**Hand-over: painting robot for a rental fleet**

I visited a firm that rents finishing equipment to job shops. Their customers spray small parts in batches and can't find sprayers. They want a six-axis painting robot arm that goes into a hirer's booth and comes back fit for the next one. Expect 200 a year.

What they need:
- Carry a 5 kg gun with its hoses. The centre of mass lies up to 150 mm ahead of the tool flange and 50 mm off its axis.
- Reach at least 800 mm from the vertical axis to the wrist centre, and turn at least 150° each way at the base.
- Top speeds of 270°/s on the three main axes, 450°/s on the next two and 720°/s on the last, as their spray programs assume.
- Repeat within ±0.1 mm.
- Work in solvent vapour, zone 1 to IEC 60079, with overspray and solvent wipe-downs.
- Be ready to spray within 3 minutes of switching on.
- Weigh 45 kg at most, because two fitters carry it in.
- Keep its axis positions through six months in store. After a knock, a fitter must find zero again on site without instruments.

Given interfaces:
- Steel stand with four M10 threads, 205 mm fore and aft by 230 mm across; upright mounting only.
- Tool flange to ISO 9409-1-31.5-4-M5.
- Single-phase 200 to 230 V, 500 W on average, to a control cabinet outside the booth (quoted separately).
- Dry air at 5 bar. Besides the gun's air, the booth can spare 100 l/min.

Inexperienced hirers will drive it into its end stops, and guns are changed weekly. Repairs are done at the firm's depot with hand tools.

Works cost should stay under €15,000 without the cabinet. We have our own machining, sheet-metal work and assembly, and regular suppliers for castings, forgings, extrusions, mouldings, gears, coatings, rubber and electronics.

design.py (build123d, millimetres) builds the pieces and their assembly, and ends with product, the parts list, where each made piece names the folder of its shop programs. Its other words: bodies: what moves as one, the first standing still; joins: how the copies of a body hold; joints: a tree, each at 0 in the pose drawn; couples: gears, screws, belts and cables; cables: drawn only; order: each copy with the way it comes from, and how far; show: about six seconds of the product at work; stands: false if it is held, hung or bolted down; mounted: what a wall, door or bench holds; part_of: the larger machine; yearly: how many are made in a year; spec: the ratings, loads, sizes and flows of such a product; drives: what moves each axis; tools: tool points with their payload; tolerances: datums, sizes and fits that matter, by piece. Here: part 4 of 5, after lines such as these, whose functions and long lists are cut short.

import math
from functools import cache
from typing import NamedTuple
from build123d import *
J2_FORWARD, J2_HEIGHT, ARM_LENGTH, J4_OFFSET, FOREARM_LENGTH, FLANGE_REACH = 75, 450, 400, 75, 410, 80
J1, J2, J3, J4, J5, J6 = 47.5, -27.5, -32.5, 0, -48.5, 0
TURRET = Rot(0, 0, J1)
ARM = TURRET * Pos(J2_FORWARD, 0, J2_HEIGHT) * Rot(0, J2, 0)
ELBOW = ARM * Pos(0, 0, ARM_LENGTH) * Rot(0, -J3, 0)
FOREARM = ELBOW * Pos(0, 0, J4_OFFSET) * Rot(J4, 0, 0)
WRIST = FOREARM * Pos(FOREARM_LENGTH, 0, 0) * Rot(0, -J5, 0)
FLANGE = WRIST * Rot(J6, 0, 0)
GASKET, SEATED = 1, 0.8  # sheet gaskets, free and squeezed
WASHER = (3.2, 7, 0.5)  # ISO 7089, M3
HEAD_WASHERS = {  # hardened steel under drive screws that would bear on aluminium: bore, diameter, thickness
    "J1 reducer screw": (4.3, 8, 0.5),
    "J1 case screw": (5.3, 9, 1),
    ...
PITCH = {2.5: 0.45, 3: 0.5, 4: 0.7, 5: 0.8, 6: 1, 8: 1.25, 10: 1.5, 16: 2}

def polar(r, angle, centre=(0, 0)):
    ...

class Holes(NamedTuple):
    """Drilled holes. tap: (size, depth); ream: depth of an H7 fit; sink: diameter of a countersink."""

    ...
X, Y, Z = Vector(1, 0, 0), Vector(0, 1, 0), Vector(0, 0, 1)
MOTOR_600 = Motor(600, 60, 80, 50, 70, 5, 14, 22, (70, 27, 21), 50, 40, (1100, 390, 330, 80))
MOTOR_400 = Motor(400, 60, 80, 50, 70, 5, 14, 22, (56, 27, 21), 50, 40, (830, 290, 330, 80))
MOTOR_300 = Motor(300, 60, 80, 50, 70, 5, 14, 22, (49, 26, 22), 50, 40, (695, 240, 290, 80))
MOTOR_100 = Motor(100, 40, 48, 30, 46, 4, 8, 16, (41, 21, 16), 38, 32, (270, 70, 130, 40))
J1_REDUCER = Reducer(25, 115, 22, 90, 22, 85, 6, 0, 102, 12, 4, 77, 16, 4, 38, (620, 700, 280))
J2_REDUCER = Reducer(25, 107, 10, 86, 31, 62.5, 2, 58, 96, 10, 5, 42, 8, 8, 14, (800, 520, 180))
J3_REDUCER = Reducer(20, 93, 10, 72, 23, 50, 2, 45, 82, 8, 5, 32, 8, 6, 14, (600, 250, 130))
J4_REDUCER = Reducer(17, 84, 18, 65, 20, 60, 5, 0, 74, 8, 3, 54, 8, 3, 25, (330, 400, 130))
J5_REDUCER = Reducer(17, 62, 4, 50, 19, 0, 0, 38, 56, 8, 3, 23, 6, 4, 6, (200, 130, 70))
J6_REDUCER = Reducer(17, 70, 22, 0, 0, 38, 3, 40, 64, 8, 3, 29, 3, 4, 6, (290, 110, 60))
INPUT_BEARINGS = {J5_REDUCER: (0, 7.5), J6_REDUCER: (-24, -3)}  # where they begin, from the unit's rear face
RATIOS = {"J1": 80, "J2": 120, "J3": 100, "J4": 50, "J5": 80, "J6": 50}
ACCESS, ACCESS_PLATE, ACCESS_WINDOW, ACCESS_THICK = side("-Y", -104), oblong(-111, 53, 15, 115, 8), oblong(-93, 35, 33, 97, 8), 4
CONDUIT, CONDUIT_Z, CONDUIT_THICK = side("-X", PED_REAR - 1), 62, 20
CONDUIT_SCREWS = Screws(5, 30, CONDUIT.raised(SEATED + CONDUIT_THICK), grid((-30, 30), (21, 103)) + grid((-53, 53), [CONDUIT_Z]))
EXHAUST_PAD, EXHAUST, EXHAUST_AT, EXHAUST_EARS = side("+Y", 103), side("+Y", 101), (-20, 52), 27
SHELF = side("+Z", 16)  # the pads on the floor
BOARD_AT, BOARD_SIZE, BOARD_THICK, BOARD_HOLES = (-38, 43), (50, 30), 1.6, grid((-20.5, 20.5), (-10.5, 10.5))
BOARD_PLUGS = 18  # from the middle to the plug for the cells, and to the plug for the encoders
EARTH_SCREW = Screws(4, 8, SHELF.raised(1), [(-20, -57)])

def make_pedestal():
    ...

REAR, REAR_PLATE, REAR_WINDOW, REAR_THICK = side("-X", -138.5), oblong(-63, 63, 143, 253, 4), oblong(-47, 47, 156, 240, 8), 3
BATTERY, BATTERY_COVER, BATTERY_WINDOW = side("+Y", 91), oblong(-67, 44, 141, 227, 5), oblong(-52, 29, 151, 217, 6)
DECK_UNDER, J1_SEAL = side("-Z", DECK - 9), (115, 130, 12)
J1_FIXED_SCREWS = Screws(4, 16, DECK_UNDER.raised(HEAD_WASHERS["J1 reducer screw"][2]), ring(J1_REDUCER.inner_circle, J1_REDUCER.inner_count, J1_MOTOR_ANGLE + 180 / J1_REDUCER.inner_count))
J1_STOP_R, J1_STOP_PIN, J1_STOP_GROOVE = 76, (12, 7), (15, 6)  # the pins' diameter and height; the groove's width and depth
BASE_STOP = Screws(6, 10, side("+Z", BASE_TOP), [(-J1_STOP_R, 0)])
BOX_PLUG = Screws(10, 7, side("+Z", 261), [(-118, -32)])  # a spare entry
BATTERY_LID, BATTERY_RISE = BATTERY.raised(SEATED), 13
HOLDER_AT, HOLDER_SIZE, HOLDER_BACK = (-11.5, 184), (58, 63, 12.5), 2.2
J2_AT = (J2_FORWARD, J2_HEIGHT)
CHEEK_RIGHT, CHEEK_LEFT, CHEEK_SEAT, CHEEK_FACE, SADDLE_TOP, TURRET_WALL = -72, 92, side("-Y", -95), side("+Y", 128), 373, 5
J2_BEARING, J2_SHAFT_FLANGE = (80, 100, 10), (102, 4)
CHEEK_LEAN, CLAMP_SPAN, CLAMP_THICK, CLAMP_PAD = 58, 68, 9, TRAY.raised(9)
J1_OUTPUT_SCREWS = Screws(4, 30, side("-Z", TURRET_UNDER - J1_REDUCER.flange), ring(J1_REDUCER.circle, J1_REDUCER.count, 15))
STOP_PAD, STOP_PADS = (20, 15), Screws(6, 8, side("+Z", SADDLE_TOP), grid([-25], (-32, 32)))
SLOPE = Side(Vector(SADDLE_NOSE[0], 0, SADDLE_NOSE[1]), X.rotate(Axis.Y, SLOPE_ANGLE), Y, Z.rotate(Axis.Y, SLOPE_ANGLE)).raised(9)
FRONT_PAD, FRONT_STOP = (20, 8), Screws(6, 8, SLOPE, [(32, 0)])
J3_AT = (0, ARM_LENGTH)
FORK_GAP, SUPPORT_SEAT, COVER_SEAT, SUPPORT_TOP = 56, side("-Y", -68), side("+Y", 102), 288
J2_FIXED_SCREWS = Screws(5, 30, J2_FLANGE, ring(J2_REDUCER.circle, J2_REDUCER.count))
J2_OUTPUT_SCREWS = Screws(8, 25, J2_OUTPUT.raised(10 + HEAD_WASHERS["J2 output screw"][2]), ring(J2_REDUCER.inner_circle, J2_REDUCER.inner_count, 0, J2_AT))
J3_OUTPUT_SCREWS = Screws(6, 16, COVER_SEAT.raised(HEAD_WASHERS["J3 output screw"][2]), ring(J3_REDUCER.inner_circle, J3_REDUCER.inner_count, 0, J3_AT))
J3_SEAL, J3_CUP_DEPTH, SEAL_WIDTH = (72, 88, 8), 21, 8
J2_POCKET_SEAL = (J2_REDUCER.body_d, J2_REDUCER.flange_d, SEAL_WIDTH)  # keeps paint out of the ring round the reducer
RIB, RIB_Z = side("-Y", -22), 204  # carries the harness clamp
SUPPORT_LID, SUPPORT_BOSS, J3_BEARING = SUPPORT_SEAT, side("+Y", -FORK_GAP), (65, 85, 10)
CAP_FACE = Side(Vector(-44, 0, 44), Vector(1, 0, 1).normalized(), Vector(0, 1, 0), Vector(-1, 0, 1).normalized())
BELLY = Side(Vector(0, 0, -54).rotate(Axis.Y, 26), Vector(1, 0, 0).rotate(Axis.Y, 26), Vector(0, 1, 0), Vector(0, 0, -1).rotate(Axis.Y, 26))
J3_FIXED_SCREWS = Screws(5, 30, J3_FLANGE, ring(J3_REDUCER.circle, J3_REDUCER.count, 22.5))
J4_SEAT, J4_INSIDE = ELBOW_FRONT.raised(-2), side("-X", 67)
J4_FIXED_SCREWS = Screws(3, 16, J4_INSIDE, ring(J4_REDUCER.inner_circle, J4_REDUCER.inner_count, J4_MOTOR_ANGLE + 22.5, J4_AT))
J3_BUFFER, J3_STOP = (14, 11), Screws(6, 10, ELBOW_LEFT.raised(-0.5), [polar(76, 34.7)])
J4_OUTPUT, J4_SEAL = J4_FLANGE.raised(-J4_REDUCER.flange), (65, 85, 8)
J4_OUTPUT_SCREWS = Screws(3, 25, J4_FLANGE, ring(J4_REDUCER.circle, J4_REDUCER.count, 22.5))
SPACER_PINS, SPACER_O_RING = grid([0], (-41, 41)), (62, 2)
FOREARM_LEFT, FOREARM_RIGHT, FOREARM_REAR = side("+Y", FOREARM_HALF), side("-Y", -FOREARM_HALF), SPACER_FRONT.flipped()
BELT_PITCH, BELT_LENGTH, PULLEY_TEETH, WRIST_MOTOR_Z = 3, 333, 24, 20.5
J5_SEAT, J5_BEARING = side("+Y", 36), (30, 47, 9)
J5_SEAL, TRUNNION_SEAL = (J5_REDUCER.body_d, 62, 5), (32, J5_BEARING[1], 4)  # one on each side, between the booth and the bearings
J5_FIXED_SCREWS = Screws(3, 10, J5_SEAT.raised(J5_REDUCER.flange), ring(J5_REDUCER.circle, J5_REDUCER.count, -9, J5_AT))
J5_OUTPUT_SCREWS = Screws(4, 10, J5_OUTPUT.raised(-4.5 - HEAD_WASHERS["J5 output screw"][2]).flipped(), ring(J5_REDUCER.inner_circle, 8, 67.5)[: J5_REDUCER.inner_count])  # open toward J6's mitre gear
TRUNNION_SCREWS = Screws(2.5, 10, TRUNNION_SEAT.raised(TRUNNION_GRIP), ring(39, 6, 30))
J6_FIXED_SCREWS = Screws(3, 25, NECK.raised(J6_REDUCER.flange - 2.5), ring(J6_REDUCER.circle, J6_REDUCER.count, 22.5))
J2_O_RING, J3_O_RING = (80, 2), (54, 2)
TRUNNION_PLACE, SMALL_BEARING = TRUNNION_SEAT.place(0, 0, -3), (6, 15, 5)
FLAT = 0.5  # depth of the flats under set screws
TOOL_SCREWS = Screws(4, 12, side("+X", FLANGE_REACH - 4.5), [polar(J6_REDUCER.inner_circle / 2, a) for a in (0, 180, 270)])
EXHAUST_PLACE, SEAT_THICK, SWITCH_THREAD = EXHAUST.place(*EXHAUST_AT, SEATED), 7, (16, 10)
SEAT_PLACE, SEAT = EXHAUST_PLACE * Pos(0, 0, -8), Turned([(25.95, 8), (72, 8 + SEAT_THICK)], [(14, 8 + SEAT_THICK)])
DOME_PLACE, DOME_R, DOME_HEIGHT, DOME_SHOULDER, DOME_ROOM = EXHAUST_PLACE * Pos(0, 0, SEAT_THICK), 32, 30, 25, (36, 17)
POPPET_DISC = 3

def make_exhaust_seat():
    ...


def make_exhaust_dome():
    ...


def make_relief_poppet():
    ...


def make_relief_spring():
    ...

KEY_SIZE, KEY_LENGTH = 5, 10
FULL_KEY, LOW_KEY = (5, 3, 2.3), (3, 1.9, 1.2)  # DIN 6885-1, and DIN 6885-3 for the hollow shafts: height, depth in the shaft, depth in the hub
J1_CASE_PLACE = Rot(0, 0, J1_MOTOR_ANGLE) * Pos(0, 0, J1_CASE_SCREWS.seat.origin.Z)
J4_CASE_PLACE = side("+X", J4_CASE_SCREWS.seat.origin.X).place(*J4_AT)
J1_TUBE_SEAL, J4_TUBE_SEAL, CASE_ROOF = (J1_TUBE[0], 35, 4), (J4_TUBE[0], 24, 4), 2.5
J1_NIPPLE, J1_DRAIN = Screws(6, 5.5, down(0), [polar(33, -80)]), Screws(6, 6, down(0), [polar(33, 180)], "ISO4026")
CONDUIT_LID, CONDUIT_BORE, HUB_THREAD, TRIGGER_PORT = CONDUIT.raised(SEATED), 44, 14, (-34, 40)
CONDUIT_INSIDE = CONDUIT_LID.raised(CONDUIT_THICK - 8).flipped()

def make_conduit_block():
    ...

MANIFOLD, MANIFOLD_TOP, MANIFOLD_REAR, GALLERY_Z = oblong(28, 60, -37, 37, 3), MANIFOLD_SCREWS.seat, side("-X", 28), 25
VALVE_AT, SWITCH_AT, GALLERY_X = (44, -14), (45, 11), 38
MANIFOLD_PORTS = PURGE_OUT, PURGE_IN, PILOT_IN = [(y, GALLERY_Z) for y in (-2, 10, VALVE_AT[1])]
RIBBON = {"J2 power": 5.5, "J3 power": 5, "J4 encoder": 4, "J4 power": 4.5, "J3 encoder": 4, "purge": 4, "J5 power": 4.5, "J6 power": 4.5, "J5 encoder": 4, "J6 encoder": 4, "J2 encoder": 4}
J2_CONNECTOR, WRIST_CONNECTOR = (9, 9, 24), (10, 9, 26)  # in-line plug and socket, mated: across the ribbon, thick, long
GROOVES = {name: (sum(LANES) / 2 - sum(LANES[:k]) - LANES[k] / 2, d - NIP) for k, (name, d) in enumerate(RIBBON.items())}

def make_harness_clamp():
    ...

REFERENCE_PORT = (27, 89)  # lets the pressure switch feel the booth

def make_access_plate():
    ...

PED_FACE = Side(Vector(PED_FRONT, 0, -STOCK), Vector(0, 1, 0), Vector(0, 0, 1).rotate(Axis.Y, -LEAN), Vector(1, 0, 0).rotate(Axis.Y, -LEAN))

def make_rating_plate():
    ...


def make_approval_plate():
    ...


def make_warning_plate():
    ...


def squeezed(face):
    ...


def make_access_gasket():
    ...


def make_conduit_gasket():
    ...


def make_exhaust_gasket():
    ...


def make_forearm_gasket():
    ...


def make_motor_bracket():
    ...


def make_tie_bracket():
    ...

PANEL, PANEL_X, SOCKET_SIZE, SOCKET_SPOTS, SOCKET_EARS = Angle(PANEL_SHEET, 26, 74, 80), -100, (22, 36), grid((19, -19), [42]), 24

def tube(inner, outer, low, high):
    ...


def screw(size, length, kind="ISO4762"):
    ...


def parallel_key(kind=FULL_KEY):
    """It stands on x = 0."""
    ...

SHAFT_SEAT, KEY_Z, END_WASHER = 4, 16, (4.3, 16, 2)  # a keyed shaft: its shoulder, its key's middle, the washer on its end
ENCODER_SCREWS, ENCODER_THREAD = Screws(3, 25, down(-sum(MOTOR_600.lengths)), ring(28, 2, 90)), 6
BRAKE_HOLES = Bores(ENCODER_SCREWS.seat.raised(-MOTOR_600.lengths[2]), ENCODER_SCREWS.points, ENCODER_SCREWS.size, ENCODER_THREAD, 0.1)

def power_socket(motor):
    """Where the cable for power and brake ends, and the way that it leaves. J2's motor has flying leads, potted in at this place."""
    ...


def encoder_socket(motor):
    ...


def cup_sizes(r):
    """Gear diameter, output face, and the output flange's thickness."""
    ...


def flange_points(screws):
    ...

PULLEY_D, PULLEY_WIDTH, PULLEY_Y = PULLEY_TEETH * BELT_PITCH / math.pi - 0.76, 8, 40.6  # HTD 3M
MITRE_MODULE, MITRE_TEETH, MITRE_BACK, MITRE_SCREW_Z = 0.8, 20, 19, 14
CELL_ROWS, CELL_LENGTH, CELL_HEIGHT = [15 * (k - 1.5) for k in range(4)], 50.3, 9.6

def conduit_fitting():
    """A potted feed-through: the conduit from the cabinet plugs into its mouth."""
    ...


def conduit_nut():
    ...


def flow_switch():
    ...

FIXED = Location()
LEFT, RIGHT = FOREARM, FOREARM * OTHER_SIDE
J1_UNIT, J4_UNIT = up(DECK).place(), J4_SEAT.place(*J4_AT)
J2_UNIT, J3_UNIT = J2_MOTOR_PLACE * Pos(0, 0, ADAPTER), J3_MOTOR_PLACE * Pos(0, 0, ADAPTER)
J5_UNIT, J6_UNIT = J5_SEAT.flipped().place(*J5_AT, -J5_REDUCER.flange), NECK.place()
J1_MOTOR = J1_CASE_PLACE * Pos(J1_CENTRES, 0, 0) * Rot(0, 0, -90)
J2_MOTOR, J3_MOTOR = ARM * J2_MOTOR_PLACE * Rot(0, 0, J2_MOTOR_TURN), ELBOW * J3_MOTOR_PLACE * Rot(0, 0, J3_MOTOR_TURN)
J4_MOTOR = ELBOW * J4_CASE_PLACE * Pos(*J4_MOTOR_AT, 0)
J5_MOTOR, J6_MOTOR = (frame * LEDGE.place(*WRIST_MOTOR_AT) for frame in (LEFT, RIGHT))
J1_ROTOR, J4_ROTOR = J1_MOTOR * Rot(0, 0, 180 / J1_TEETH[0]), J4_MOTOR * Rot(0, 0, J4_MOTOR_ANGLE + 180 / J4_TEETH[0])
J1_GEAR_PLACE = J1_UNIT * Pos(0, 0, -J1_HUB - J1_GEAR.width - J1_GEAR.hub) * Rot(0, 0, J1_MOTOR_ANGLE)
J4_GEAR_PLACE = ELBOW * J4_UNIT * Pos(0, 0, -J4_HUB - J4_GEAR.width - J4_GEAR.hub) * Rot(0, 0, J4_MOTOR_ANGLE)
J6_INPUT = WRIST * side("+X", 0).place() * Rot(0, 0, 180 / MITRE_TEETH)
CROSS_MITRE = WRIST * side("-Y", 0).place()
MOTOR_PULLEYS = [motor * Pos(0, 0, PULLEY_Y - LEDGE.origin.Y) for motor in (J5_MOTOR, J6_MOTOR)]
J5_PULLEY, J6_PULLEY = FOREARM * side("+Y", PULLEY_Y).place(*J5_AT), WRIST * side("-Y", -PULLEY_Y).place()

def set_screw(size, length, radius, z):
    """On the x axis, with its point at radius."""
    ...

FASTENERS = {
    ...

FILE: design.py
    "J5 motor pulley screw": ("J5 rotor", MOTOR_PULLEYS[0], set_screw(3, 5, MOTOR_100.shaft / 2 - FLAT, PULLEY_WIDTH / 2)),
    "J6 motor pulley screw": ("J6 rotor", MOTOR_PULLEYS[1], set_screw(3, 5, MOTOR_100.shaft / 2 - FLAT, PULLEY_WIDTH / 2)),
    "J5 pulley screw": ("J5 input", J5_PULLEY, set_screw(3, 6, J5_REDUCER.shaft / 2 - FLAT, PULLEY_WIDTH / 2)),
    "J6 pulley screw": ("J6 cross shaft", J6_PULLEY, set_screw(3, 6, SMALL_BEARING[0] / 2 - FLAT, PULLEY_WIDTH / 2)),
    "Cross mitre screw": ("J6 cross shaft", CROSS_MITRE, set_screw(3, 4, SMALL_BEARING[0] / 2 - FLAT, MITRE_SCREW_Z)),
    "Input mitre screw": ("J6 input", J6_INPUT, set_screw(3, 4, J6_REDUCER.shaft / 2 - FLAT, MITRE_SCREW_Z)),
    "J5 reducer screw": ("forearm", FOREARM, J5_FIXED_SCREWS),
    "J5 output screw": ("wrist", WRIST, J5_OUTPUT_SCREWS),
    "Trunnion screw": ("wrist", WRIST, TRUNNION_SCREWS),
    "J6 reducer screw": ("wrist", WRIST, J6_FIXED_SCREWS),
    "Tool flange screw": ("flange", FLANGE, TOOL_SCREWS),
}
# The screws of each reducer as the reducer sees them: those of its housing, then those of its output.
UNIT_SCREWS = {
    "J1": (J1_FIXED_SCREWS.seen_from(J1_UNIT), J1_OUTPUT_SCREWS.seen_from(J1_UNIT)),
    "J2": (J2_FIXED_SCREWS.seen_from(J2_UNIT), J2_OUTPUT_SCREWS.seen_from(Pos(J2_FORWARD, 0, J2_HEIGHT) * J2_UNIT)),
    "J3": (J3_FIXED_SCREWS.seen_from(J3_UNIT), J3_OUTPUT_SCREWS.seen_from(Pos(0, 0, ARM_LENGTH) * J3_UNIT)),
    "J4": (J4_FIXED_SCREWS.seen_from(J4_UNIT), J4_OUTPUT_SCREWS.seen_from(J4_SEAT.place())),
    "J5": (J5_FIXED_SCREWS.seen_from(J5_UNIT), J5_OUTPUT_SCREWS.seen_from(Pos(-FOREARM_LENGTH, 0, 0) * J5_UNIT)),
    "J6": (J6_FIXED_SCREWS.seen_from(J6_UNIT), TOOL_SCREWS.seen_from(J6_UNIT)),
}


def fitted(name):
    _, frame, screws = FASTENERS[name]
    return [place * screw(screws.size, screws.length, screws.kind) for place in screws.places(frame)]


def washers(name):
    """The steel washers under a set of screws."""
    _, frame, screws = FASTENERS[name]
    bore, d, thick = HEAD_WASHERS[name]
    return [place * Pos(0, 0, -thick) * tube(bore, d, 0, thick) for place in screws.places(frame)]


# ---------------------------------------------------------------- harness
LINKS = {"base": FIXED, "turret": TURRET, "upper arm": ARM, "elbow": ELBOW, "forearm": FOREARM, "wrist": WRIST, "flange": FLANGE}
BEND = 3.4  # radius of a cable's bends, in diameters
J1_BUNDLE_R, J2_BUNDLE_R, J3_BUNDLE_R, J4_BUNDLE_R = 9, 31, 24.5, 4.2
THROUGH_J4 = ["purge", "J5 power", "J6 power", "J5 encoder", "J6 encoder"]
J2_CONNECTOR_BACK = 100  # in the turret's cheek, from J2
# Slack for J2's travel: the motor's own leads lie in loops under the shoulder cover (back from J2, aside, y), and the ribbon has a bight in the upper arm (y, z)
J2_POWER_LOOP = [(22, 55, -102), (-9, 46, -104), (-25, 21, -84)]
J2_ENCODER_LOOP = [(back, aside, -106) for back, aside in ((20, -30), (-34, -30), (-34, 30), (28, 30), (28, 0), (0, 0))]
RIBBON_BIGHT = [(-36, 66), (24, 122)]
RISERS = {"purge": (-51, 64), "power": (-43, 74), "encoder": (-31, 85)}  # where the wrist's lines turn toward J4, under the elbow cap
RISER_Y, RISER_PLUG = -32.5, 29  # their plane, and how far over the J3 shaft their connectors lie
MOTORS = {"J1": ("base", J1_MOTOR, MOTOR_400), "J2": ("upper arm", J2_MOTOR, MOTOR_600), "J3": ("elbow", J3_MOTOR, MOTOR_300),
          "J4": ("elbow", J4_MOTOR, MOTOR_100), "J5": ("forearm", J5_MOTOR, MOTOR_100), "J6": ("forearm", J6_MOTOR, MOTOR_100)}
SIGNAL_Y, POWER_Y = (y for y, _ in SOCKET_SPOTS)
PLUG_X, PLUG_Z = PANEL_X + 14, SHELF.origin.Z + SOCKET_SPOTS[0][1]
COLOURS = {"power": "orange rubber", "encoder": "black rubber", "purge": "blue plastic"}


def point(frame, *xyz):
    return (frame * Pos(*xyz)).position


def listed(vector):
    return [round(v, 4) + 0.0 for v in vector]


def heading(frame, way):
    return listed(point(frame, *way) - frame.position)


def on(link, *points):
    return [(link, point(LINKS[link], *p)) for p in points]


def cable(d, finish, corners):
    """Straight runs between corners, each corner bent to BEND diameters."""
    ways = [(b - a).normalized() for (_, a), (_, b) in zip(corners, corners[1:])]
    through = [(*corners[0], ways[0])]
    for (link, at), before, after in zip(corners[1:], ways, ways[1:]):
        half, middle = math.radians(before.get_angle(after)) / 2, (before + after).normalized()
        run = BEND * d * math.tan(half)
        if half < 0.02:
            through.append((link, at, middle))
            continue
        crest = [(link, at + (after - before).normalized() * BEND * d * (1 / math.cos(half) - 1), middle)] * (half > 0.4)
        through += [(link, at - before * run, before), *crest, (link, at + after * run, after)]
    through.append((*corners[-1], ways[-1]))
    return {"d": d, "finish": finish, "through": [[link, listed(at), listed(way)] for link, at, way in through]}


def plugged(name, straight):
    """The last corner and the end of a motor's cable."""
    axis, kind = name.split()
    link, place, motor = MOTORS[axis]
    at, way = (power_socket if kind == "power" else encoder_socket)(motor)
    return [(link, point(place, *(at + way * straight))), (link, point(place, *at))]


def pin(y, column, row):
    """A contact of a socket on the connector panel, and the straight run behind it."""
    return on("base", *((x, y + 6 * column, PLUG_Z + 7 * row) for x in (PLUG_X, PLUG_X + 14)))


def in_cheek(back, aside, y):
    """A point in the turret's right cheek: back from J2 along the cheek, and aside of its middle."""
    x, z = polar(aside, CHEEK_LEAN + 90, polar(-back, CHEEK_LEAN, J2_AT))
    return x, y, z


def j2_connector(name):
    s, groove = GROOVES[name]
    at = lambda back: Vector(in_cheek(back, s, CLAMP_PAD.origin.Y - groove / 2))
    return TURRET * Plane(at(J2_CONNECTOR_BACK), x_dir=Y, z_dir=at(0) - at(1)).location


def in_j3_shaft(s):
    """Where a lane of the ribbon passes J3. It turns with the elbow, and is drawn on the far side of the bore, so that each turn slackens it."""
    return polar(J3_BUNDLE_R, 118 + 1.5 * math.degrees(s / J3_BUNDLE_R))


def riser(kind):
    """The straight run in the elbow of the purge tube, or of the wrist's two power or encoder leads: its connector's place, its length, and their lanes."""
    lanes = {name: GROOVES[name][0] for name in THROUGH_J4 if name.endswith(kind)}
    middle = sum(lanes.values()) / len(lanes)
    foot, head = (Vector(x, RISER_Y, z) for x, z in (in_j3_shaft(middle), RISERS[kind]))
    return Plane(foot + (head - foot).normalized() * RISER_PLUG, x_dir=(head - foot).cross(Y), z_dir=head - foot).location, (head - foot).length, {name: s - middle for name, s in lanes.items()}


def harness(name):
    """The runs of one line from plug to plug: from the pedestal up the J1 tube, through the right cheek and the hollow shafts, to a motor."""
    k, kind = list(RIBBON).index(name), name.split()[-1]
    s, groove = GROOVES[name]
    across = lambda r, middle, centre=(0, 0): polar(r, middle + math.degrees(s / r), centre)
    cheek = lambda back, y: in_cheek(back, s, y)
    at_y = lambda p, y: (p[0], y, p[1])
    u, v = polar(J1_BUNDLE_R, 180 + (-1) ** (k + 1) * 180 * (k + 0.5) / len(RIBBON))
    if name == "purge":
        way = on("base", (MANIFOLD_REAR.origin.X - 3, *PURGE_OUT), (u, *PURGE_OUT))
    else:
        n = [other for other in RIBBON if other.endswith(kind)].index(name)
        way = pin(POWER_Y if kind == "power" else SIGNAL_Y, n % 2 * 2 - 1, 1 - n // 2)
        way += on("base", (u, v, way[0][1].Z))
    cheek_y, rib_y, support_y = CLAMP_PAD.origin.Y - groove / 2, RIB.origin.Y - groove / 2, -84
    way += on("base", (u, v, 136), (u, v, 190)) + on("turret", (u, v, 306), (u, v, cheek(135, 0)[2]), cheek(135, cheek_y))
    if name.startswith("J2"):
        plug, socket = ([("turret", point(j2_connector(name), 0, 0, end * J2_CONNECTOR[2] / 2))] for end in (-1, 1))
        if kind == "power":
            return [way + plug, socket + on("turret", cheek(52, cheek_y), *(in_cheek(*p) for p in J2_POWER_LOOP)) + plugged(name, 22)]
        return [way + plug, socket + on("turret", cheek(52, cheek_y), *(in_cheek(*p) for p in J2_ENCODER_LOOP)) + plugged(name, 0)[1:]]
    way += on("turret", cheek(72, cheek_y), at_y(across(J2_BUNDLE_R, CHEEK_LEAN, J2_AT), cheek_y))
    way += on("upper arm", at_y(across(J2_BUNDLE_R, 90), -39), *((-s, *p) for p in RIBBON_BIGHT), (-s, rib_y, 180), (-s, rib_y, RIB_Z), (-s, rib_y, 230), (-s, support_y, 230), (-s, support_y, 320))
    if name == "J3 encoder":
        return [way + on("upper arm", at_y(J3_AT, support_y + 5)) + plugged(name, 0)[1:]]
    if name == "J3 power":
        return [way + on("elbow", at_y(in_j3_shaft(s), support_y), at_y(in_j3_shaft(s), -50)) + plugged(name, 22)]
    if name.startswith("J4"):
        return [way + on("elbow", at_y(in_j3_shaft(s), support_y), at_y(in_j3_shaft(s), -30 if kind == "encoder" else -24)) + plugged(name, 19)]
    place, length, lanes = riser(kind)
    foot, plug, socket, head = (tuple(point(place, lanes[name], 0, z)) for z in (-RISER_PLUG, -WRIST_CONNECTOR[2] / 2, WRIST_CONNECTOR[2] / 2, length - RISER_PLUG))
    y, z = polar(J4_BUNDLE_R, 306 - 72 * THROUGH_J4.index(name))
    way += on("elbow", at_y(foot[::2], support_y), foot)
    onward = on("elbow", head, (-27, y, J4_OFFSET + z), (-10, y, J4_OFFSET + z), (46, y, J4_OFFSET + z)) + on("forearm", (134, y, z), (189, y, z))
    if name == "purge":
        return [way + onward + on("forearm", (200, y, z), (236, 13, -42.1), (285, 13, -42.1), (316, 13, -39))]  # under J6's motor, to the front end
    return [way + on("elbow", plug), on("elbow", socket) + onward + on("forearm", (202, y, z)) + plugged(name, 26)]


def wiring():
    x, y = EARTH_SCREW.points[0]
    board = lambda u, v: (BOARD_AT[0] + u, BOARD_AT[1] + v)
    board_top, holder_x, holder_y = SHELF.origin.Z + BOARD_THICK, HOLDER_AT[0] - HOLDER_SIZE[0] / 2 + 2, BATTERY_LID.origin.Y - HOLDER_SIZE[2]
    hub_x, (port_y, port_z) = CONDUIT_SCREWS.seat.origin.X + HUB_THREAD, TRIGGER_PORT
    earth_y = CLAMP_PAD.origin.Y - 1.5
    found = [cable(d, COLOURS[name.split()[-1]], run) for name, d in RIBBON.items() for run in harness(name)]
    found += [
        cable(RIBBON["J2 power"], COLOURS["power"], pin(POWER_Y, 1, 2)[:1] + on("base", (*tuple(plugged("J1 power", 0)[0][1])[:2], PLUG_Z + 14)) + plugged("J1 power", 0)[1:]),
        cable(RIBBON["J2 encoder"], COLOURS["encoder"], pin(SIGNAL_Y, 1, -1) + plugged("J1 encoder", 30)),
        cable(3, "grey rubber", pin(POWER_Y, -1, 2) + on("base", (10, VALVE_AT[1] - 4, 70), (VALVE_AT[0] - 13, VALVE_AT[1] - 4, 70))),
        cable(3, "grey rubber", pin(SIGNAL_Y, 1, 2) + on("base", (15, SWITCH_AT[1] + 7, 62), (SWITCH_AT[0] - 9, SWITCH_AT[1] + 7, 62))),
        *(cable(1.5, "grey rubber", pin(SIGNAL_Y, column, 2) + on("base", (-58, y, EXHAUST_AT[1]), (EXHAUST_AT[0] - 12, y, EXHAUST_AT[1]))) for column, y in ((-1, 64), (0, 70))),
        cable(2.5, "green rubber", pin(POWER_Y, -1, -2) + on("base", (x - 22, y, 19), (x - 12, y, SHELF.origin.Z + 1.5), (x - 4.5, y, SHELF.origin.Z + 1.5))),
        cable(2.5, "green rubber", pin(POWER_Y, 1, -2) + on("base", (0, 0, PLUG_Z - 14), (0, 0, 190)) + on("turret", (0, 0, 330), in_cheek(125, -32, earth_y), in_cheek(92, -47, earth_y), in_cheek(76.5, -47, earth_y))),
        cable(4, COLOURS["purge"], on("base", (hub_x, -3, CONDUIT_Z - 14), (-150, -3, CONDUIT_Z - 14), (-116, -50, GALLERY_Z), (-62, -50, GALLERY_Z), (-4, *PILOT_IN), (MANIFOLD_REAR.origin.X - 3, *PILOT_IN))),
        cable(4, COLOURS["purge"], on("base", (hub_x, 3, CONDUIT_Z - 14), (-150, 3, CONDUIT_Z - 14), (-116, 50, GALLERY_Z), (-84, 50, GALLERY_Z), (-64, *PURGE_IN), (MANIFOLD_REAR.origin.X - 3, *PURGE_IN))),
        cable(4, COLOURS["purge"], on("base", (GALLERY_X, VALVE_AT[1] - 8, 58), (GALLERY_X, -60, 58), (-116, -60, port_z), (-146, port_y, port_z), (CONDUIT_INSIDE.origin.X + 3, port_y, port_z))),
        cable(4, COLOURS["purge"], on("base", (SWITCH_AT[0], SWITCH_AT[1], 66), (*SWITCH_AT, REFERENCE_PORT[1]), (REFERENCE_PORT[0], -60, REFERENCE_PORT[1]), (REFERENCE_PORT[0], ACCESS.origin.Y - SEATED + 3, REFERENCE_PORT[1]))),
    ]
    for y, d, finish in ((POWER_Y, 12, COLOURS["power"]), (SIGNAL_Y, 10, COLOURS["encoder"])):
        found.append(cable(d, finish, on("base", (hub_x, y / 2, CONDUIT_Z), (hub_x + 8, y / 2, CONDUIT_Z), (PANEL_X - 22, y, PLUG_Z), (PANEL_X - 14, y, PLUG_Z))))
    for way, finish in ((1, "red rubber"), (-1, "black rubber")):  # with a loop that lets the cover come off
        z, (u, v) = HOLDER_AT[1] + way * CELL_ROWS[-1], board(BOARD_PLUGS, way * 1.25)
        found.append(cable(1.5, finish, on("base", (holder_x, holder_y, z), (holder_x, 60 - 2 * way, z), (holder_x, 60 - 2 * way, 100), (55, 62 - 2 * way, 88), (55, 62 - 2 * way, 72), (u, v, 60), (u, v, board_top))))
        u, v = board(-BOARD_PLUGS, way * 1.25)
        found.append(cable(1.5, finish, on("base", (u, v, board_top), (u, v, PLUG_Z - 14)) + pin(SIGNAL_Y, way, -2)[::-1]))
    return found


# ---------------------------------------------------------------- order of assembly
def copies(name, count=0):
    return [f"{name}-{k + 1}" for k in range(count or len(FASTENERS[name][2].points))]


def washer_copies(name):
    """The washers that go in with a set of screws, if it has any."""
    return copies(name.replace("screw", "washer"), len(FASTENERS[name][2].points)) if name in HEAD_WASHERS else []


def named(names):
    """A name without a number is the first copy."""
    return [name if name[0] == "@" or name.split("-")[-1].isdigit() else name + "-1" for name in names]


def first(*names):
    return {"put": named(names)}


def put(frame, way, travel, *names):
    return {"put": named(names), "from": heading(frame, way), "travel": travel}


def screwed(name, travel=0):
    _, frame, screws = FASTENERS[name]
    return put(frame, screws.seat.out, travel or screws.length + 60, *copies(name))


def washered(name, travel=0):
    """The washers go in before their screws, every other one first, as neighbours lie close."""
    _, frame, screws = FASTENERS[name]
    return [put(frame, screws.seat.out, travel or screws.length + 60, *washer_copies(name)[k::2]) for k in (0, 1)] + [screwed(name, travel)]


def group(name, *steps):
    return {"group": name, "steps": list(steps)}


def motor_parts(axis):
    return [f"{axis} motor {part}" for part in ("stator", "rotor", "brake", "encoder")]


def reducer_parts(axis):
    return [f"{axis} {part}" for part in ("circular spline", "flexspline", "wave generator")]


def wrist_unit(axis):
    return reducer_parts(axis) + [copy for k in (1, 2) for copy in rings(f"{axis} input bearing", k)]


def rings(name, copy=1):
    return [f"{name} {ring} ring-{copy}" for ring in ("inner", "outer")]


def closed(frame, face, gasket, cover, screws):
    return [put(frame, face.out, 60, gasket), put(frame, face.out, 80, cover), screwed(screws)]


def direct_drive(axis, place, copy, motor):
    return group(
        f"{axis} drive", first(*motor), put(place, X, 60, f"Key-{copy}"), put(place, Z, 60, f"{axis} motor adapter"), screwed(f"{axis} motor screw", 130),
        put(place, Z, 40, f"{axis} O-ring"), put(place, Z, 60, *reducer_parts(axis)), put(place, Z, 60, f"End washer-{copy}"), screwed(f"{axis} shaft screw"),
    )


def gear_case(axis, place, copy):
    return [
        first(f"{axis} gear case"), put(place, Z, 50, f"{axis} tube seal"), put(place, -Z, 30, f"Grease nipple-{copy}"), screwed(f"{axis} drain plug"),
        put(place, -Z, 30, f"Tie bracket-{copy}"), screwed(f"{axis} tie screw", 80),
    ]


def belt_drive(axis, place, copy):
    return group(
        f"{axis} drive", first(f"Motor bracket-{copy}"), screwed(f"{axis} tension screw"), put(place, -Z, 40, *motor_parts(axis)), screwed(f"{axis} motor screw", 90),
        put(place, Z, 30, f"Motor pulley-{copy}"), screwed(f"{axis} motor pulley screw"),
    )


ORDER = [
    group("conduit entry", first("Conduit block"), put(FIXED, -X, 40, "Conduit connector"), put(FIXED, X, 40, "Conduit nut"), put(FIXED, X, 40, "Air fitting-4")),
    group("panel", first("Connector panel"), put(FIXED, X, 50, "Signal socket", "Power socket"), screwed("Socket screw")),
    group(
        "valve block", first("Manifold"), screwed("Gallery plug"), put(FIXED, -X, 30, *copies("Air fitting", 3)), put(FIXED, Z, 40, "Trigger valve", "Pressure switch"),
        screwed("Valve screw"), screwed("Switch screw"),
    ),
    group("exhaust", first("Exhaust seat"), put(FIXED, -Y, 30, "Flow switch")),
    group("access", first("Access plate"), put(FIXED, Y, 30, "Air fitting-5")),
    group("board", first("Battery board"), put(FIXED, Z, 30, "Board capacitor")),
    group("battery", first("Battery cover"), put(FIXED, -Y, 40, "Cell holder"), screwed("Holder screw"), put(FIXED, -Y, 40, *copies("Cell", 4))),
    direct_drive("J2", J2_MOTOR, 2, motor_parts("J2")[:-1]),
    direct_drive("J3", J3_MOTOR, 3, motor_parts("J3")),
    belt_drive("J5", J5_MOTOR, 1),
    belt_drive("J6", J6_MOTOR, 2),
    group(
        "cross drive", first("Wrist trunnion"), put(WRIST, Y, 20, *rings("Cross shaft bearing", 1)), put(WRIST, -Y, 20, *rings("Cross shaft bearing", 2)),
        put(WRIST, -Y, 50, "J6 cross shaft"), put(WRIST, Y, 30, "Mitre gear-1"), screwed("Cross mitre screw"),
    ),
    group("J5 pulley", first("Wrist pulley-1"), screwed("J5 pulley screw")),
    group("J6 pulley", first("Wrist pulley-2"), screwed("J6 pulley screw")),
    group("J6 unit", first(*wrist_unit("J6")), put(WRIST, -X, 30, "Mitre gear-2"), screwed("Input mitre screw")),

    group("J4 unit", first(*reducer_parts("J4")), put(J4_GEAR_PLACE, X, 40, "Wheel key-2"), put(ELBOW, -X, 30, "J4 gear"), screwed("J4 gear screw")),
    group("J4 motor", first(*motor_parts("J4")), put(ELBOW, X, 30, "J4 pinion"), screwed("J4 pinion screw")),
    group("J4 drive", *gear_case("J4", ELBOW * J4_CASE_PLACE, 2), put(ELBOW, -X, 90, "@J4 motor"), screwed("J4 motor screw", 90)),
    group("J1 case", *gear_case("J1", J1_CASE_PLACE, 1)),
    group("wrist body", first("Wrist body"), put(WRIST, Y, 20, "J5 lip seal")),
    group("J1 unit", first(*reducer_parts("J1")), put(J1_GEAR_PLACE, X, 50, "Wheel key-1"), put(FIXED, -Z, 40, "J1 gear"), screwed("J1 gear screw")),
    group("J1 motor", first(*motor_parts("J1")), put(J1_ROTOR, X, 50, "Key-1"), put(FIXED, Z, 40, "J1 pinion"), put(FIXED, Z, 30, "End washer-1"), screwed("J1 shaft screw")),
    group(
        "spacer", first("Spacer"), put(FOREARM, -X, 70, "@J4 unit"), screwed("J4 output screw"), put(FOREARM, -X, 50, "J4 lip seal"),
        put(FOREARM, X, 130, "J4 guide tube"), screwed("J4 tube screw"), put(FOREARM, X, 50, "Tie bracket-3"), screwed("Forearm tie screw", 80),
        put(FOREARM, X, 30, "Spacer O-ring", *copies("Spacer dowel", 2)),
    ),
    group(
        "forearm", first("Forearm"), screwed("Air port plug"), put(FOREARM, X, 120, "@wrist body"), put(FOREARM, Y, 50, *wrist_unit("J5")), screwed("J5 reducer screw"), *washered("J5 output screw", 90),
        put(FOREARM, -Y, 60, "@cross drive"), screwed("Trunnion screw"), put(FOREARM, -Y, 40, "Trunnion lip seal"), put(FOREARM, -Y, 40, *rings("J5 bearing")),
        put(FOREARM, Y, 30, "@J5 pulley"), put(FOREARM, -Y, 30, "@J6 pulley"),
        put(WRIST, X, 70, "@J6 unit"), screwed("J6 reducer screw"), put(WRIST, X, 30, "Tool flange"), screwed("Tool flange screw"),
        put(LEFT, Y, 110, "@J5 drive"), put(LEFT, Y, 30, *copies("Bracket washer", 8)[:4]), screwed("J5 bracket screw"),
        put(RIGHT, Y, 110, "@J6 drive"), put(RIGHT, Y, 30, *copies("Bracket washer", 8)[4:]), screwed("J6 bracket screw"),
        {"put": copies("Toothed belt", 2), "in_place": "threaded"},  # endless, laid over the pulleys with the motors slid forward
        put(FOREARM, -X, 50, "@spacer"), *washered("Spacer screw", 110),
    ),
    group(
        "elbow", first("Elbow housing"), put(ELBOW, Y, 30, "J3 buffer"), put(ELBOW, X, 30, *copies("J4 case dowel", 2)),
        put(ELBOW, X, 60, "@forearm"), *washered("J4 reducer screw", 170), put(ELBOW, -X, 160, "@J4 drive"), screwed("J4 case screw", 160),
        put(ELBOW, Y, 130, "@J3 drive"), screwed("J3 reducer screw"), put(ELBOW, -Y, 30, "J3 hollow shaft"), screwed("J3 hollow shaft screw"),
    ),
    group("support", first("Support arm"), put(ARM, Y, 40, *rings("J3 bearing")), put(ARM, Y, 30, "J3 shaft lip seal"), put(ARM, Y, 30, "Support gasket")),
    group(
        "upper arm", first("Upper arm"), put(ARM, -Y, 40, *rings("J2 bearing")), put(ARM, -Y, 30, "J2 lip seal"), put(ARM, -Y, 60, "J3 lip seal"), put(ARM, -Y, 30, *copies("Support dowel", 2)),
        put(ARM, Y, 180, "@J2 drive"), screwed("J2 reducer screw", 80), put(ARM, Y, 30, "J2 pocket seal"),
    ),
    group(
        "turret", first("Turret"), put(TURRET, -Z, 50, "J1 guide tube"), screwed("J1 tube screw", 120), put(TURRET, -Z, 110, "@J1 unit"), screwed("J1 output screw", 70),
        put(TURRET, Z, 40, *copies("Stop pad", 2)), put(TURRET, SLOPE.out, 40, "Front stop pad"), put(TURRET, -Z, 70, "J1 stop pin-2"),
    ),
    group(
        "base", first("Base"), put(FIXED, Z, 70, *copies("J1 case dowel", 2)), put(FIXED, Z, 30, "J1 lip seal", "J1 stop pin-1", "Base plug"), put(FIXED, Z, 110, "@turret"), *washered("J1 reducer screw", 130),
        put(FIXED, -Z, 130, "@J1 case"), *washered("J1 case screw", 130), put(FIXED, -Z, 120, "@J1 motor"), screwed("J1 motor screw", 130),
    ),
    first("Pedestal"),
    screwed("Floor bolt"),
    put(FIXED, Z, 130, "@panel"), screwed("Panel screw", 130),
    put(FIXED, Z, 130, "@valve block"), screwed("Manifold screw", 130),
    put(FIXED, Z, 130, "@board"), put(FIXED, Z, 130, "Earth terminal"), screwed("Board screw", 130), screwed("Earth screw", 130),
    *closed(FIXED, CONDUIT, "Conduit gasket", "@conduit entry", "Conduit block screw"),
    put(FIXED, Y, 30, "Exhaust gasket"), put(FIXED, Y, 60, "@exhaust"), put(FIXED, Y, 30, "Relief poppet"), put(FIXED, Y, 30, "Relief spring"), put(FIXED, Y, 40, "Exhaust dome"), screwed("Exhaust screw"),
    put(FIXED, Z, 30, "Base seal"), put(FIXED, Z, 70, "@base"), screwed("Base bolt"),
    put(ARM, Z, 160, "@upper arm"), put(TURRET, Y, 50, "J2 output hub"), *washered("J2 output screw"), *washered("J2 hub screw"),
    put(TURRET, -Y, 70, "J2 hollow shaft"), screwed("J2 hollow shaft screw"), put(ARM, -Y, 60, "J2 motor encoder"), screwed("J2 encoder screw"),
    put(ARM, -Y, 180, "@elbow"), *washered("J3 output screw"),
    # The harness is made and tested with its plugs on. Its slim upper plugs go ahead one at a time, up the J1 tube and through the J2 shaft,
    # until the leads hang out of the upper arm's window; they are clamped there, with their bight laid in the arm.
    put(ARM, -Y, 70, "Harness clamp-2"), screwed("Arm clamp screw"),
    # The free ends pass through the loose support arm, in at its window and out at its bearing, and through the J3 shaft into the open elbow.
    # J3 and J4 are plugged in, and the slack is drawn into the elbow as the support arm goes on.
    put(ARM, -Y, 80, "@support"), screwed("Support arm screw"),
    # The wrist has leads of its own, whose motor plugs pass the J4 tube one at a time before the purge tube does. They are joined to the
    # harness under the elbow cap, and J2's flying leads under the shoulder cover.
    put(ELBOW, CAP_FACE.out, 80, "Wrist lead connector", "Wrist encoder connector"), put(TURRET, -Y, 40, "J2 lead connector", "J2 encoder connector"),
    {"put": named(["Large cable tie", *copies("Small cable tie", 2)]), "in_place": "tied"},
    put(TURRET, -Y, 40, "Harness clamp-1"), screwed("Turret clamp screw"), put(TURRET, -Y, 40, "Earth terminal-2"), screwed("Turret earth screw"),
    *closed(LEFT, FOREARM_LEFT, "Forearm gasket-1", "Left forearm cover", "Left cover screw"),
    *closed(RIGHT, FOREARM_LEFT, "Forearm gasket-2", "Right forearm cover", "Right cover screw"),
    put(RIGHT, Y, 20, "Name plate"), screwed("Name plate screw"),
    *closed(ELBOW, CAP_FACE, "Elbow cap gasket", "Elbow cap", "Elbow cap screw"),
    *closed(ELBOW, BELLY, "Elbow plate gasket", "Elbow plate", "Elbow plate screw"),
    *closed(ARM, COVER_SEAT, "Arm gasket", "Arm cover", "Arm cover screw"),
    *closed(TURRET, CHEEK_FACE, "Shoulder cap gasket", "Shoulder cap", "Shoulder cap screw"),
    *closed(TURRET, CHEEK_SEAT, "Shoulder gasket", "Shoulder cover", "Shoulder cover screw"),
    *closed(FIXED, BATTERY, "Battery gasket", "@battery", "Battery cover screw"),
    *closed(FIXED, REAR, "Rear gasket", "Rear plate", "Rear plate screw"),
    *closed(FIXED, ACCESS, "Access gasket", "@access", "Access plate screw"),
    put(FIXED, X, 20, "Rating plate"), put(FIXED, Y, 20, "Approval plate", "Warning plate"),
]

# ---------------------------------------------------------------- parts list
# The foundry delivers the castings heat treated to T6, and impregnated.
CASTING, BAR, SHEET, STEEL, STAINLESS, ZINC_SHEET = "aluminium A356", "aluminium 6061-T6", "aluminium 5052-H32", "steel C45", "stainless steel 304", "galvanised steel DX51D"
BARE, AS_CAST, BLASTED, BLACK = "#bdbdba aluminium", "#9f9e9b aluminium", "#726f68 aluminium", "blackened steel"
MADE = [  # material, finish, pieces
    (CASTING, BARE, "Battery cover, Shoulder cover, Arm cover, Elbow cap, Left forearm cover, Right forearm cover, Wrist body"),
    (CASTING, AS_CAST, "Pedestal, Base, Spacer, Forearm"),
    (CASTING, BLASTED, "Turret, Upper arm, Support arm, Elbow housing"),
    (BAR, BARE, "Conduit block, Manifold, J1 gear case, J4 gear case, J2 motor adapter, J3 motor adapter, Shoulder cap, J2 output hub, Harness clamp"),
    (SHEET, BARE, "Access plate, Rear plate, Approval plate"),
    (SHEET, BLASTED, "Elbow plate"),
    (SHEET, "#f0dc14 paint", "Name plate, Warning plate"),
    (SHEET, "#e9e6cd paint", "Rating plate"),
    (STEEL, "steel", "J1 pinion, J1 gear, J4 pinion, J4 gear, J2 hollow shaft, J3 hollow shaft, Wrist trunnion, J6 cross shaft"),
    (STEEL, BLACK, "Tool flange"),
    (ZINC_SHEET, "zinc steel", "Motor bracket, Connector panel, Tie bracket"),
    (STAINLESS, "stainless steel", "Relief spring"),
    ("acetal (POM)", "black plastic", "Exhaust seat, Exhaust dome"),
    ("acetal (POM)", "white plastic", "J1 guide tube, J4 guide tube, Relief poppet"),
    ("foam PTFE", "white foam", "Access gasket, Conduit gasket, Exhaust gasket, Rear gasket, Battery gasket, Shoulder gasket, Shoulder cap gasket, Arm gasket, Support gasket, Elbow cap gasket, Elbow plate gasket, Forearm gasket"),
    ("foam", "black foam", "Base seal"),
    ("FR4", "green plastic", "Battery board"),
]
BRIGHT = ("base", "plate", "cover", "cap", "block", "exhaust", "support", "port", "earth")  # the screws of stainless steel
REDUCERS = {"J1": J1_REDUCER, "J2": J2_REDUCER, "J3": J3_REDUCER, "J4": J4_REDUCER, "J5": J5_REDUCER, "J6": J6_REDUCER}
SEALS = {  # sizes, and the piece that each is pressed into
    "J1 lip seal": (J1_SEAL, "Base"),
    "J1 tube seal": (J1_TUBE_SEAL, "J1 gear case"),
    "J2 lip seal": ((*J2_BEARING[:2], SEAL_WIDTH), "Upper arm"),
    "J2 pocket seal": (J2_POCKET_SEAL, "Upper arm"),
    "J3 lip seal": (J3_SEAL, "Upper arm"),
    "J3 shaft lip seal": ((*J3_BEARING[:2], SEAL_WIDTH), "Support arm"),
    "J4 lip seal": (J4_SEAL, "Spacer"),
    "J4 tube seal": (J4_TUBE_SEAL, "J4 gear case"),
    "J5 lip seal": (J5_SEAL, "Wrist body"),
    "Trunnion lip seal": (TRUNNION_SEAL, "Forearm"),
}
RING_SHARES, SMALL_BEARING_GRAMS = {"inner": 0.3, "outer": 0.7}, 4  # of a bearing's mass
BUFFERS = {"J1 stop pin": (J1_STOP_PIN, BASE_STOP), "Stop pad": (STOP_PAD, STOP_PADS), "Front stop pad": (FRONT_PAD, FRONT_STOP), "J3 buffer": (J3_BUFFER, J3_STOP)}


def thread(d, start, end, pitch=0, male=False):
    return {"male": male, "d": d, "pitch": pitch or PITCH[d], "from": listed(start), "to": listed(end)}


def bought(name, material, finish, grams, *threads):
    return {"bought": name, "material": material, "finish": finish, "grams": grams, **({"threads": list(threads)} if threads else {})}


def drive_pieces(axis):
    motor, r, (fixed, turning) = MOTORS[axis][2], REDUCERS[axis], UNIT_SCREWS[axis]
    apart = motor is MOTOR_600
    name = f"AC servo motor 200 V {motor.watts} W with 24 V brake and {'flying leads' if apart else 'absolute encoder'}"
    names = [name] * 3 + ["plug-on absolute encoder 5 V, with its coupling" if apart else name]
    end = [thread(4, (0, 0, motor.shaft_length), (0, 0, motor.shaft_length - 10))] * (motor.frame == 60)
    rear = [thread(BRAKE_HOLES.d, BRAKE_HOLES.face.at(*p), BRAKE_HOLES.face.at(*p, -ENCODER_THREAD)) for p in BRAKE_HOLES.points if apart]
    found = [bought(name, "steel", finish, grams, *threads) for name, finish, grams, threads in zip(names, ("black paint", "steel", "black paint", "red plastic"), motor.grams, ((), end, rear, ()))]
    if r.output_d:
        _, face, thick = cup_sizes(r)
        holes = ([], [thread(r.inner_screw, (*p, face), (*p, face - thick + 1)) for p in flange_points(turning)], [])
    else:
        holes = ([thread(r.inner_screw, (*p, 0), (*p, 10)) for p in flange_points(fixed)], [], [])
    kind, more = ("flat ", " and input shaft") if r in INPUT_BEARINGS else ("" if r.output_d else "hollow ", "")
    name = f"{kind}strain wave reducer size {r.size}, {RATIOS[axis]}:1, with crossed roller bearing{more}"
    bearings = {f"{axis} input bearing {ring} ring": bought(name, "steel", "steel", SMALL_BEARING_GRAMS * share) for ring, share in RING_SHARES.items() if more}
    found += [bought(name, "steel", BLACK if axis == "J6" else "steel", grams, *threads) for grams, threads in zip(r.grams, holes)]
    return dict(zip(motor_parts(axis) + reducer_parts(axis), found)) | bearings


def pieces():
    found = {name: {"folder": name.lower().replace(" ", "_"), "material": material, "finish": finish} for material, finish, names in MADE for name in names.split(", ")}
    for name, (_, _, screws) in FASTENERS.items():
        found[name] = {"bought": f"{screws.kind} M{screws.size:g}x{screws.length:g}", "finish": "stainless steel" if any(word in name.lower() for word in BRIGHT) else BLACK}
    found["Floor bolt"]["hosted"] = True  # their threads are in the buyer's stand
    for name, (bore, d, thick) in HEAD_WASHERS.items():
        found[name.replace("screw", "washer")] = bought(f"hardened steel washer {bore} x {d} x {thick}", "steel", "steel", round(math.pi / 4 * (d**2 - bore**2) * thick * 0.00785, 2))
    for axis in MOTORS:
        found |= drive_pieces(axis)
    for name, kind, size, grams in (("J2", "6816-2RS C3", J2_BEARING, 150), ("J3", "6813-2RS C3", J3_BEARING, 130), ("J5", "6906-2RS", J5_BEARING, 48), ("Cross shaft", "696-2RS", SMALL_BEARING, SMALL_BEARING_GRAMS)):
        found |= {f"{name} bearing {ring} ring": bought(f"ball bearing {kind}, {size[0]} x {size[1]} x {size[2]}", "steel", "steel", round(grams * share, 1)) for ring, share in RING_SHARES.items()}
    for name, ((shaft, bore, width), _) in SEALS.items():
        found[name] = bought(f"rotary seal {shaft} x {bore} x {width} with PTFE lip, FKM-covered case", "rubber FKM", "black rubber", round(shaft * width / 25))
    for name, ((d, height), stud) in BUFFERS.items():
        found[name] = bought(f"urethane buffer {d} x {height} on steel, with M6 stud", "rubber", "black rubber", 12, thread(stud.size, (0, 0, 0), (0, 0, -stud.length), male=True))
    for name, (bore, cord) in (("J2", J2_O_RING), ("J3", J3_O_RING), ("Spacer", SPACER_O_RING)):
        found[f"{name} O-ring"] = {"bought": f"ORING {bore}x{cord}", "material": "rubber FKM"}
    for name, bore in (("Motor pulley", MOTOR_100.shaft), ("Wrist pulley", J5_REDUCER.shaft)):
        found[name] = bought(f"toothed pulley HTD 3M, {PULLEY_TEETH} teeth, bore {bore}", "aluminium", BARE, 8, thread(3, (PULLEY_D / 2, 0, PULLEY_WIDTH / 2), (bore / 2, 0, PULLEY_WIDTH / 2)))
    return found | {
        "Toothed belt": bought(f"toothed belt HTD {BELT_LENGTH}-3M-6", "rubber", "black rubber", 5),
        "Mitre gear": bought(f"hardened mitre gear, module {MITRE_MODULE}, {MITRE_TEETH} teeth", "steel", "steel", 10, thread(3, (6.5, 0, MITRE_SCREW_Z), (3, 0, MITRE_SCREW_Z))),
        "Key": bought(f"parallel key DIN 6885 A {KEY_SIZE} x {KEY_SIZE} x {KEY_LENGTH}", "steel", "steel", 2),
        "Wheel key": bought(f"parallel key DIN 6885-3 A {KEY_SIZE} x {LOW_KEY[0]} x {KEY_LENGTH}", "steel", "steel", 1),
        "End washer": bought("shaft end washer 4.3 x 16 x 2", "steel", "steel", 3),
        "Bracket washer": {"bought": "ISO7089 M3"},
        "Support dowel": {"bought": "ISO2338 5x16"},
        "Spacer dowel": {"bought": "ISO2338 4x12"},
        "J1 case dowel": {"bought": "ISO2338 5x16"},
        "J4 case dowel": {"bought": "ISO2338 4x16"},
        "Grease nipple": bought("grease nipple DIN 71412 A M6", "steel", "zinc steel", 3, thread(6, (0, 0, 0), (0, 0, -J1_NIPPLE.length), male=True)),
        "Base plug": bought("sealing plug M10, head 26", "PA6", "black plastic", 5, thread(BOX_PLUG.size, (0, 0, 0), (0, 0, -BOX_PLUG.length), male=True)),
        "Large cable tie": bought("cable tie 4.8 x 200", "PA6", "white plastic", 1),
        "Small cable tie": bought("cable tie 4.8 x 120", "PA6", "white plastic", 0.7),
        "J2 lead connector": bought("keyed in-line connector, 6 poles 250 V 7 A, plug and socket", "PA6", "white plastic", 4),
        "Wrist lead connector": bought("keyed in-line connector, 12 poles 250 V 3 A, plug and socket", "PA6", "white plastic", 5),
        "J2 encoder connector": bought("keyed in-line signal connector, 8 poles 50 V 1 A, plug and socket", "PA6", "black plastic", 4),
        "Wrist encoder connector": bought("keyed in-line signal connector, 14 poles 50 V 1 A, plug and socket", "PA6", "black plastic", 5),
        "Cell": {"bought": "CELL AA"},
        "Cell holder": bought("holder for 4 AA cells in series, 6 V, with a potted 100 ohm limiter and 100 mA fuse", "PP", "black plastic", 16),
        "Board capacitor": bought("double-layer capacitor 0.33 F 8.1 V, potted with a 100 ohm series resistor", "PA6", "black plastic", 8),
        "Signal socket": bought("keyed signal connector, 40 poles, socket and plug", "PA6", "black plastic", 45),
        "Power socket": bought("keyed supply connector, 40 poles 10 A, for the 200 V and 24 V supply, socket and plug", "PA6", "black plastic", 55),
        "Conduit connector": bought("potted conduit feed-through M44 x 1.5 with cord grip", "aluminium", BARE, 130, thread(CONDUIT_BORE, (0, 0, 0), (0, 0, -HUB_THREAD), 1.5, True)),
        "Conduit nut": bought("lock nut M44 x 1.5", "steel", "zinc steel", 25, thread(CONDUIT_BORE, (0, 0, 0), (0, 0, 5), 1.5)),
        "Earth terminal": bought("ring terminal M4 for the earth wire", "copper", "tin", 0.4),
        "Air fitting": bought("push-in fitting M5 for tube 4", "brass", "nickel", 4, thread(5, (0, 0, 0), (0, 0, -4), male=True)),
        "Trigger valve": bought("3/2 solenoid valve 24 V 1 W", "aluminium", "grey plastic", 45),
        "Pressure switch": bought("differential pressure switch 50 Pa, 24 V", "PA6", "grey plastic", 50),
        "Flow switch": bought("in-line air flow switch 60 l/min, 24 V", "PA6", "grey plastic", 25, thread(SWITCH_THREAD[0], (0, 0, 0), (0, 0, SWITCH_THREAD[1]), male=True)),
    }


def bodies():
    found = {
        "base": [],
        "turret": ["Turret", "J1 flexspline", "J1 guide tube", "J1 stop pin-2", *copies("Stop pad", 2), "Front stop pad", "J2 lead connector", "J2 encoder connector",
                   "Shoulder gasket", "Shoulder cover", "J2 hollow shaft", "Harness clamp-1", "Earth terminal-2", "J2 output hub", "Shoulder cap gasket", "Shoulder cap", "J2 flexspline", "J2 bearing inner ring"],
        "upper arm": ["Upper arm", "J2 circular spline", "J2 motor adapter", "J2 O-ring", "J2 bearing outer ring", "J2 lip seal", "Harness clamp-2", "Arm gasket", "Arm cover", "Support gasket", *copies("Support dowel", 2), "Support arm",
                      "J3 bearing outer ring", "J3 shaft lip seal", "J3 lip seal", "J3 flexspline", "J2 pocket seal"],
        "elbow": ["Elbow housing", "J3 circular spline", "J3 motor adapter", "J3 O-ring", "J3 hollow shaft", "J3 bearing inner ring", "Elbow cap gasket", "Elbow cap", "Elbow plate gasket", "Elbow plate", "J4 circular spline", "J4 gear case",
                  *copies("J4 case dowel", 2), "J4 tube seal", "Grease nipple-2", "Tie bracket-2", "Small cable tie-1", "Wrist lead connector", "Wrist encoder connector", "J3 buffer"],
        "forearm": ["Spacer", "J4 flexspline", "J4 lip seal", "J4 guide tube", "Spacer O-ring", *copies("Spacer dowel", 2), "Forearm", *copies("Forearm gasket", 2), "Left forearm cover", "Right forearm cover", "Name plate",
                    *copies("Motor bracket", 2), *copies("Bracket washer", 8), *copies("Toothed belt", 2), "J5 circular spline", "J5 bearing outer ring", "Trunnion lip seal",
                    *copies("J5 input bearing outer ring", 2), "Tie bracket-3", "Small cable tie-2"],
        "wrist": ["Wrist body", "J5 flexspline", "J5 bearing inner ring", "Wrist trunnion", *copies("Cross shaft bearing outer ring", 2), "J6 circular spline", "J5 lip seal", *copies("J6 input bearing outer ring", 2)],
        "flange": ["Tool flange", "J6 flexspline"],
        "J1 input": ["J1 wave generator", "J1 gear", "Wheel key-1"],
        "J1 rotor": ["J1 pinion", "Key-1", "End washer-1"],
        "J2 rotor": ["J2 wave generator", "Key-2", "End washer-2"],
        "J3 rotor": ["J3 wave generator", "Key-3", "End washer-3"],
        "J4 input": ["J4 wave generator", "J4 gear", "Wheel key-2"],
        "J4 rotor": ["J4 pinion"],
        "J5 input": ["J5 wave generator", "Wrist pulley-1", *copies("J5 input bearing inner ring", 2)],
        "J5 rotor": ["Motor pulley-1"],
        "J6 input": ["J6 wave generator", "Mitre gear-2", *copies("J6 input bearing inner ring", 2)],
        "J6 cross shaft": ["J6 cross shaft", "Mitre gear-1", "Wrist pulley-2", *copies("Cross shaft bearing inner ring", 2)],
        "J6 rotor": ["Motor pulley-2"],
    }
    for axis, (link, _, _) in MOTORS.items():
        for name in motor_parts(axis):
            found[f"{axis} rotor" if name.endswith("rotor") else link].append(name)
    return {body: named(names) + [copy for name, entry in FASTENERS.items() if entry[0] == body for copy in washer_copies(name) + copies(name)] for body, names in found.items()}


def hinge(name, parent, child, frame, way, *more):
    return {"name": name, "type": "hinge", "on": parent, "moves": child, "at": listed(frame.position), "axis": heading(frame, way), **({"range": list(more)} if more else {})}


def geared(follows, drive, ratio, *between, **more):
    return {"follows": follows, "drive": drive, "ratio": ratio, "between": named(between), **more}


def reduced(axis, follows, sense=-1):
    return geared(follows, axis, sense * RATIOS[axis], f"{axis} wave generator", f"{axis} flexspline", unit=True)


def drive(axis, rated, peak, speed):
    return {"joint": axis, "by": named(motor_parts(axis)[:2]), "rated": rated, "peak": peak, "speed": speed, "brake": True}


def dowelled(cuts, zone=0.02):
    """A pair of dowel holes is reamed in one set-up, and held to a close position so that both pins enter."""
    return {"features": [{"at": listed(cut.face.at(*p, -cut.ream / 2)), "size": "H7", "position": zone} for cut in cuts if isinstance(cut, Holes) and cut.ream for p in cut.points]}


def pose(seconds, *angles):
    return {"move": {axis: angle - drawn for axis, angle, drawn in zip(MOTORS, angles, (J1, J2, J3, J4, J5, J6))}, "seconds": seconds}


if __name__ == "__main__":
    clamp, bracket, forearm_gasket, key, washer = make_harness_clamp(), make_motor_bracket(), make_forearm_gasket(), parallel_key(), tube(*END_WASHER[:2], 0, END_WASHER[2])
    terminal, small_washer, tie_bracket = tube(4.3, 9, 0, 1), tube(*WASHER[:2], 0, WASHER[2]), make_tie_bracket()
    assembly = Compound(children=[
        # pedestal
        FIXED * make_pedestal(),  # Pedestal-1
        *fitted("Floor bolt"),  # Floor bolt
        squeezed(ACCESS) * make_access_gasket(),  # Access gasket-1
        ACCESS.place(0, 0, SEATED) * make_access_plate(),  # Access plate-1
        *fitted("Access plate screw"),  # Access plate screw
        PED_FACE.place() * make_rating_plate(),  # Rating plate-1
        EXHAUST_PAD.place() * make_approval_plate(),  # Approval plate-1
        EXHAUST_PAD.place() * make_warning_plate(),  # Warning plate-1
        squeezed(CONDUIT) * make_conduit_gasket(),  # Conduit gasket-1
        FIXED * make_conduit_block(),  # Conduit block-1
        *fitted("Conduit block screw"),  # Conduit block screw
        CONDUIT_SCREWS.seat.place(0, CONDUIT_Z) * conduit_fitting(),  # Conduit connector-1
        CONDUIT_INSIDE.place(0, CONDUIT_Z) * conduit_nut(),  # Conduit nut-1
        squeezed(EXHAUST) * make_exhaust_gasket(),  # Exhaust gasket-1
        SEAT_PLACE * make_exhaust_seat(),  # Exhaust seat-1
        SEAT_PLACE * flow_switch(),  # Flow switch-1
        DOME_PLACE * make_relief_poppet(),  # Relief poppet-1
        DOME_PLACE * Pos(0, 0, POPPET_DISC) * make_relief_spring(),  # Relief spring-1
        DOME_PLACE * make_exhaust_dome(),  # Exhaust dome-1
        *fitted("Exhaust screw"),  # Exhaust screw
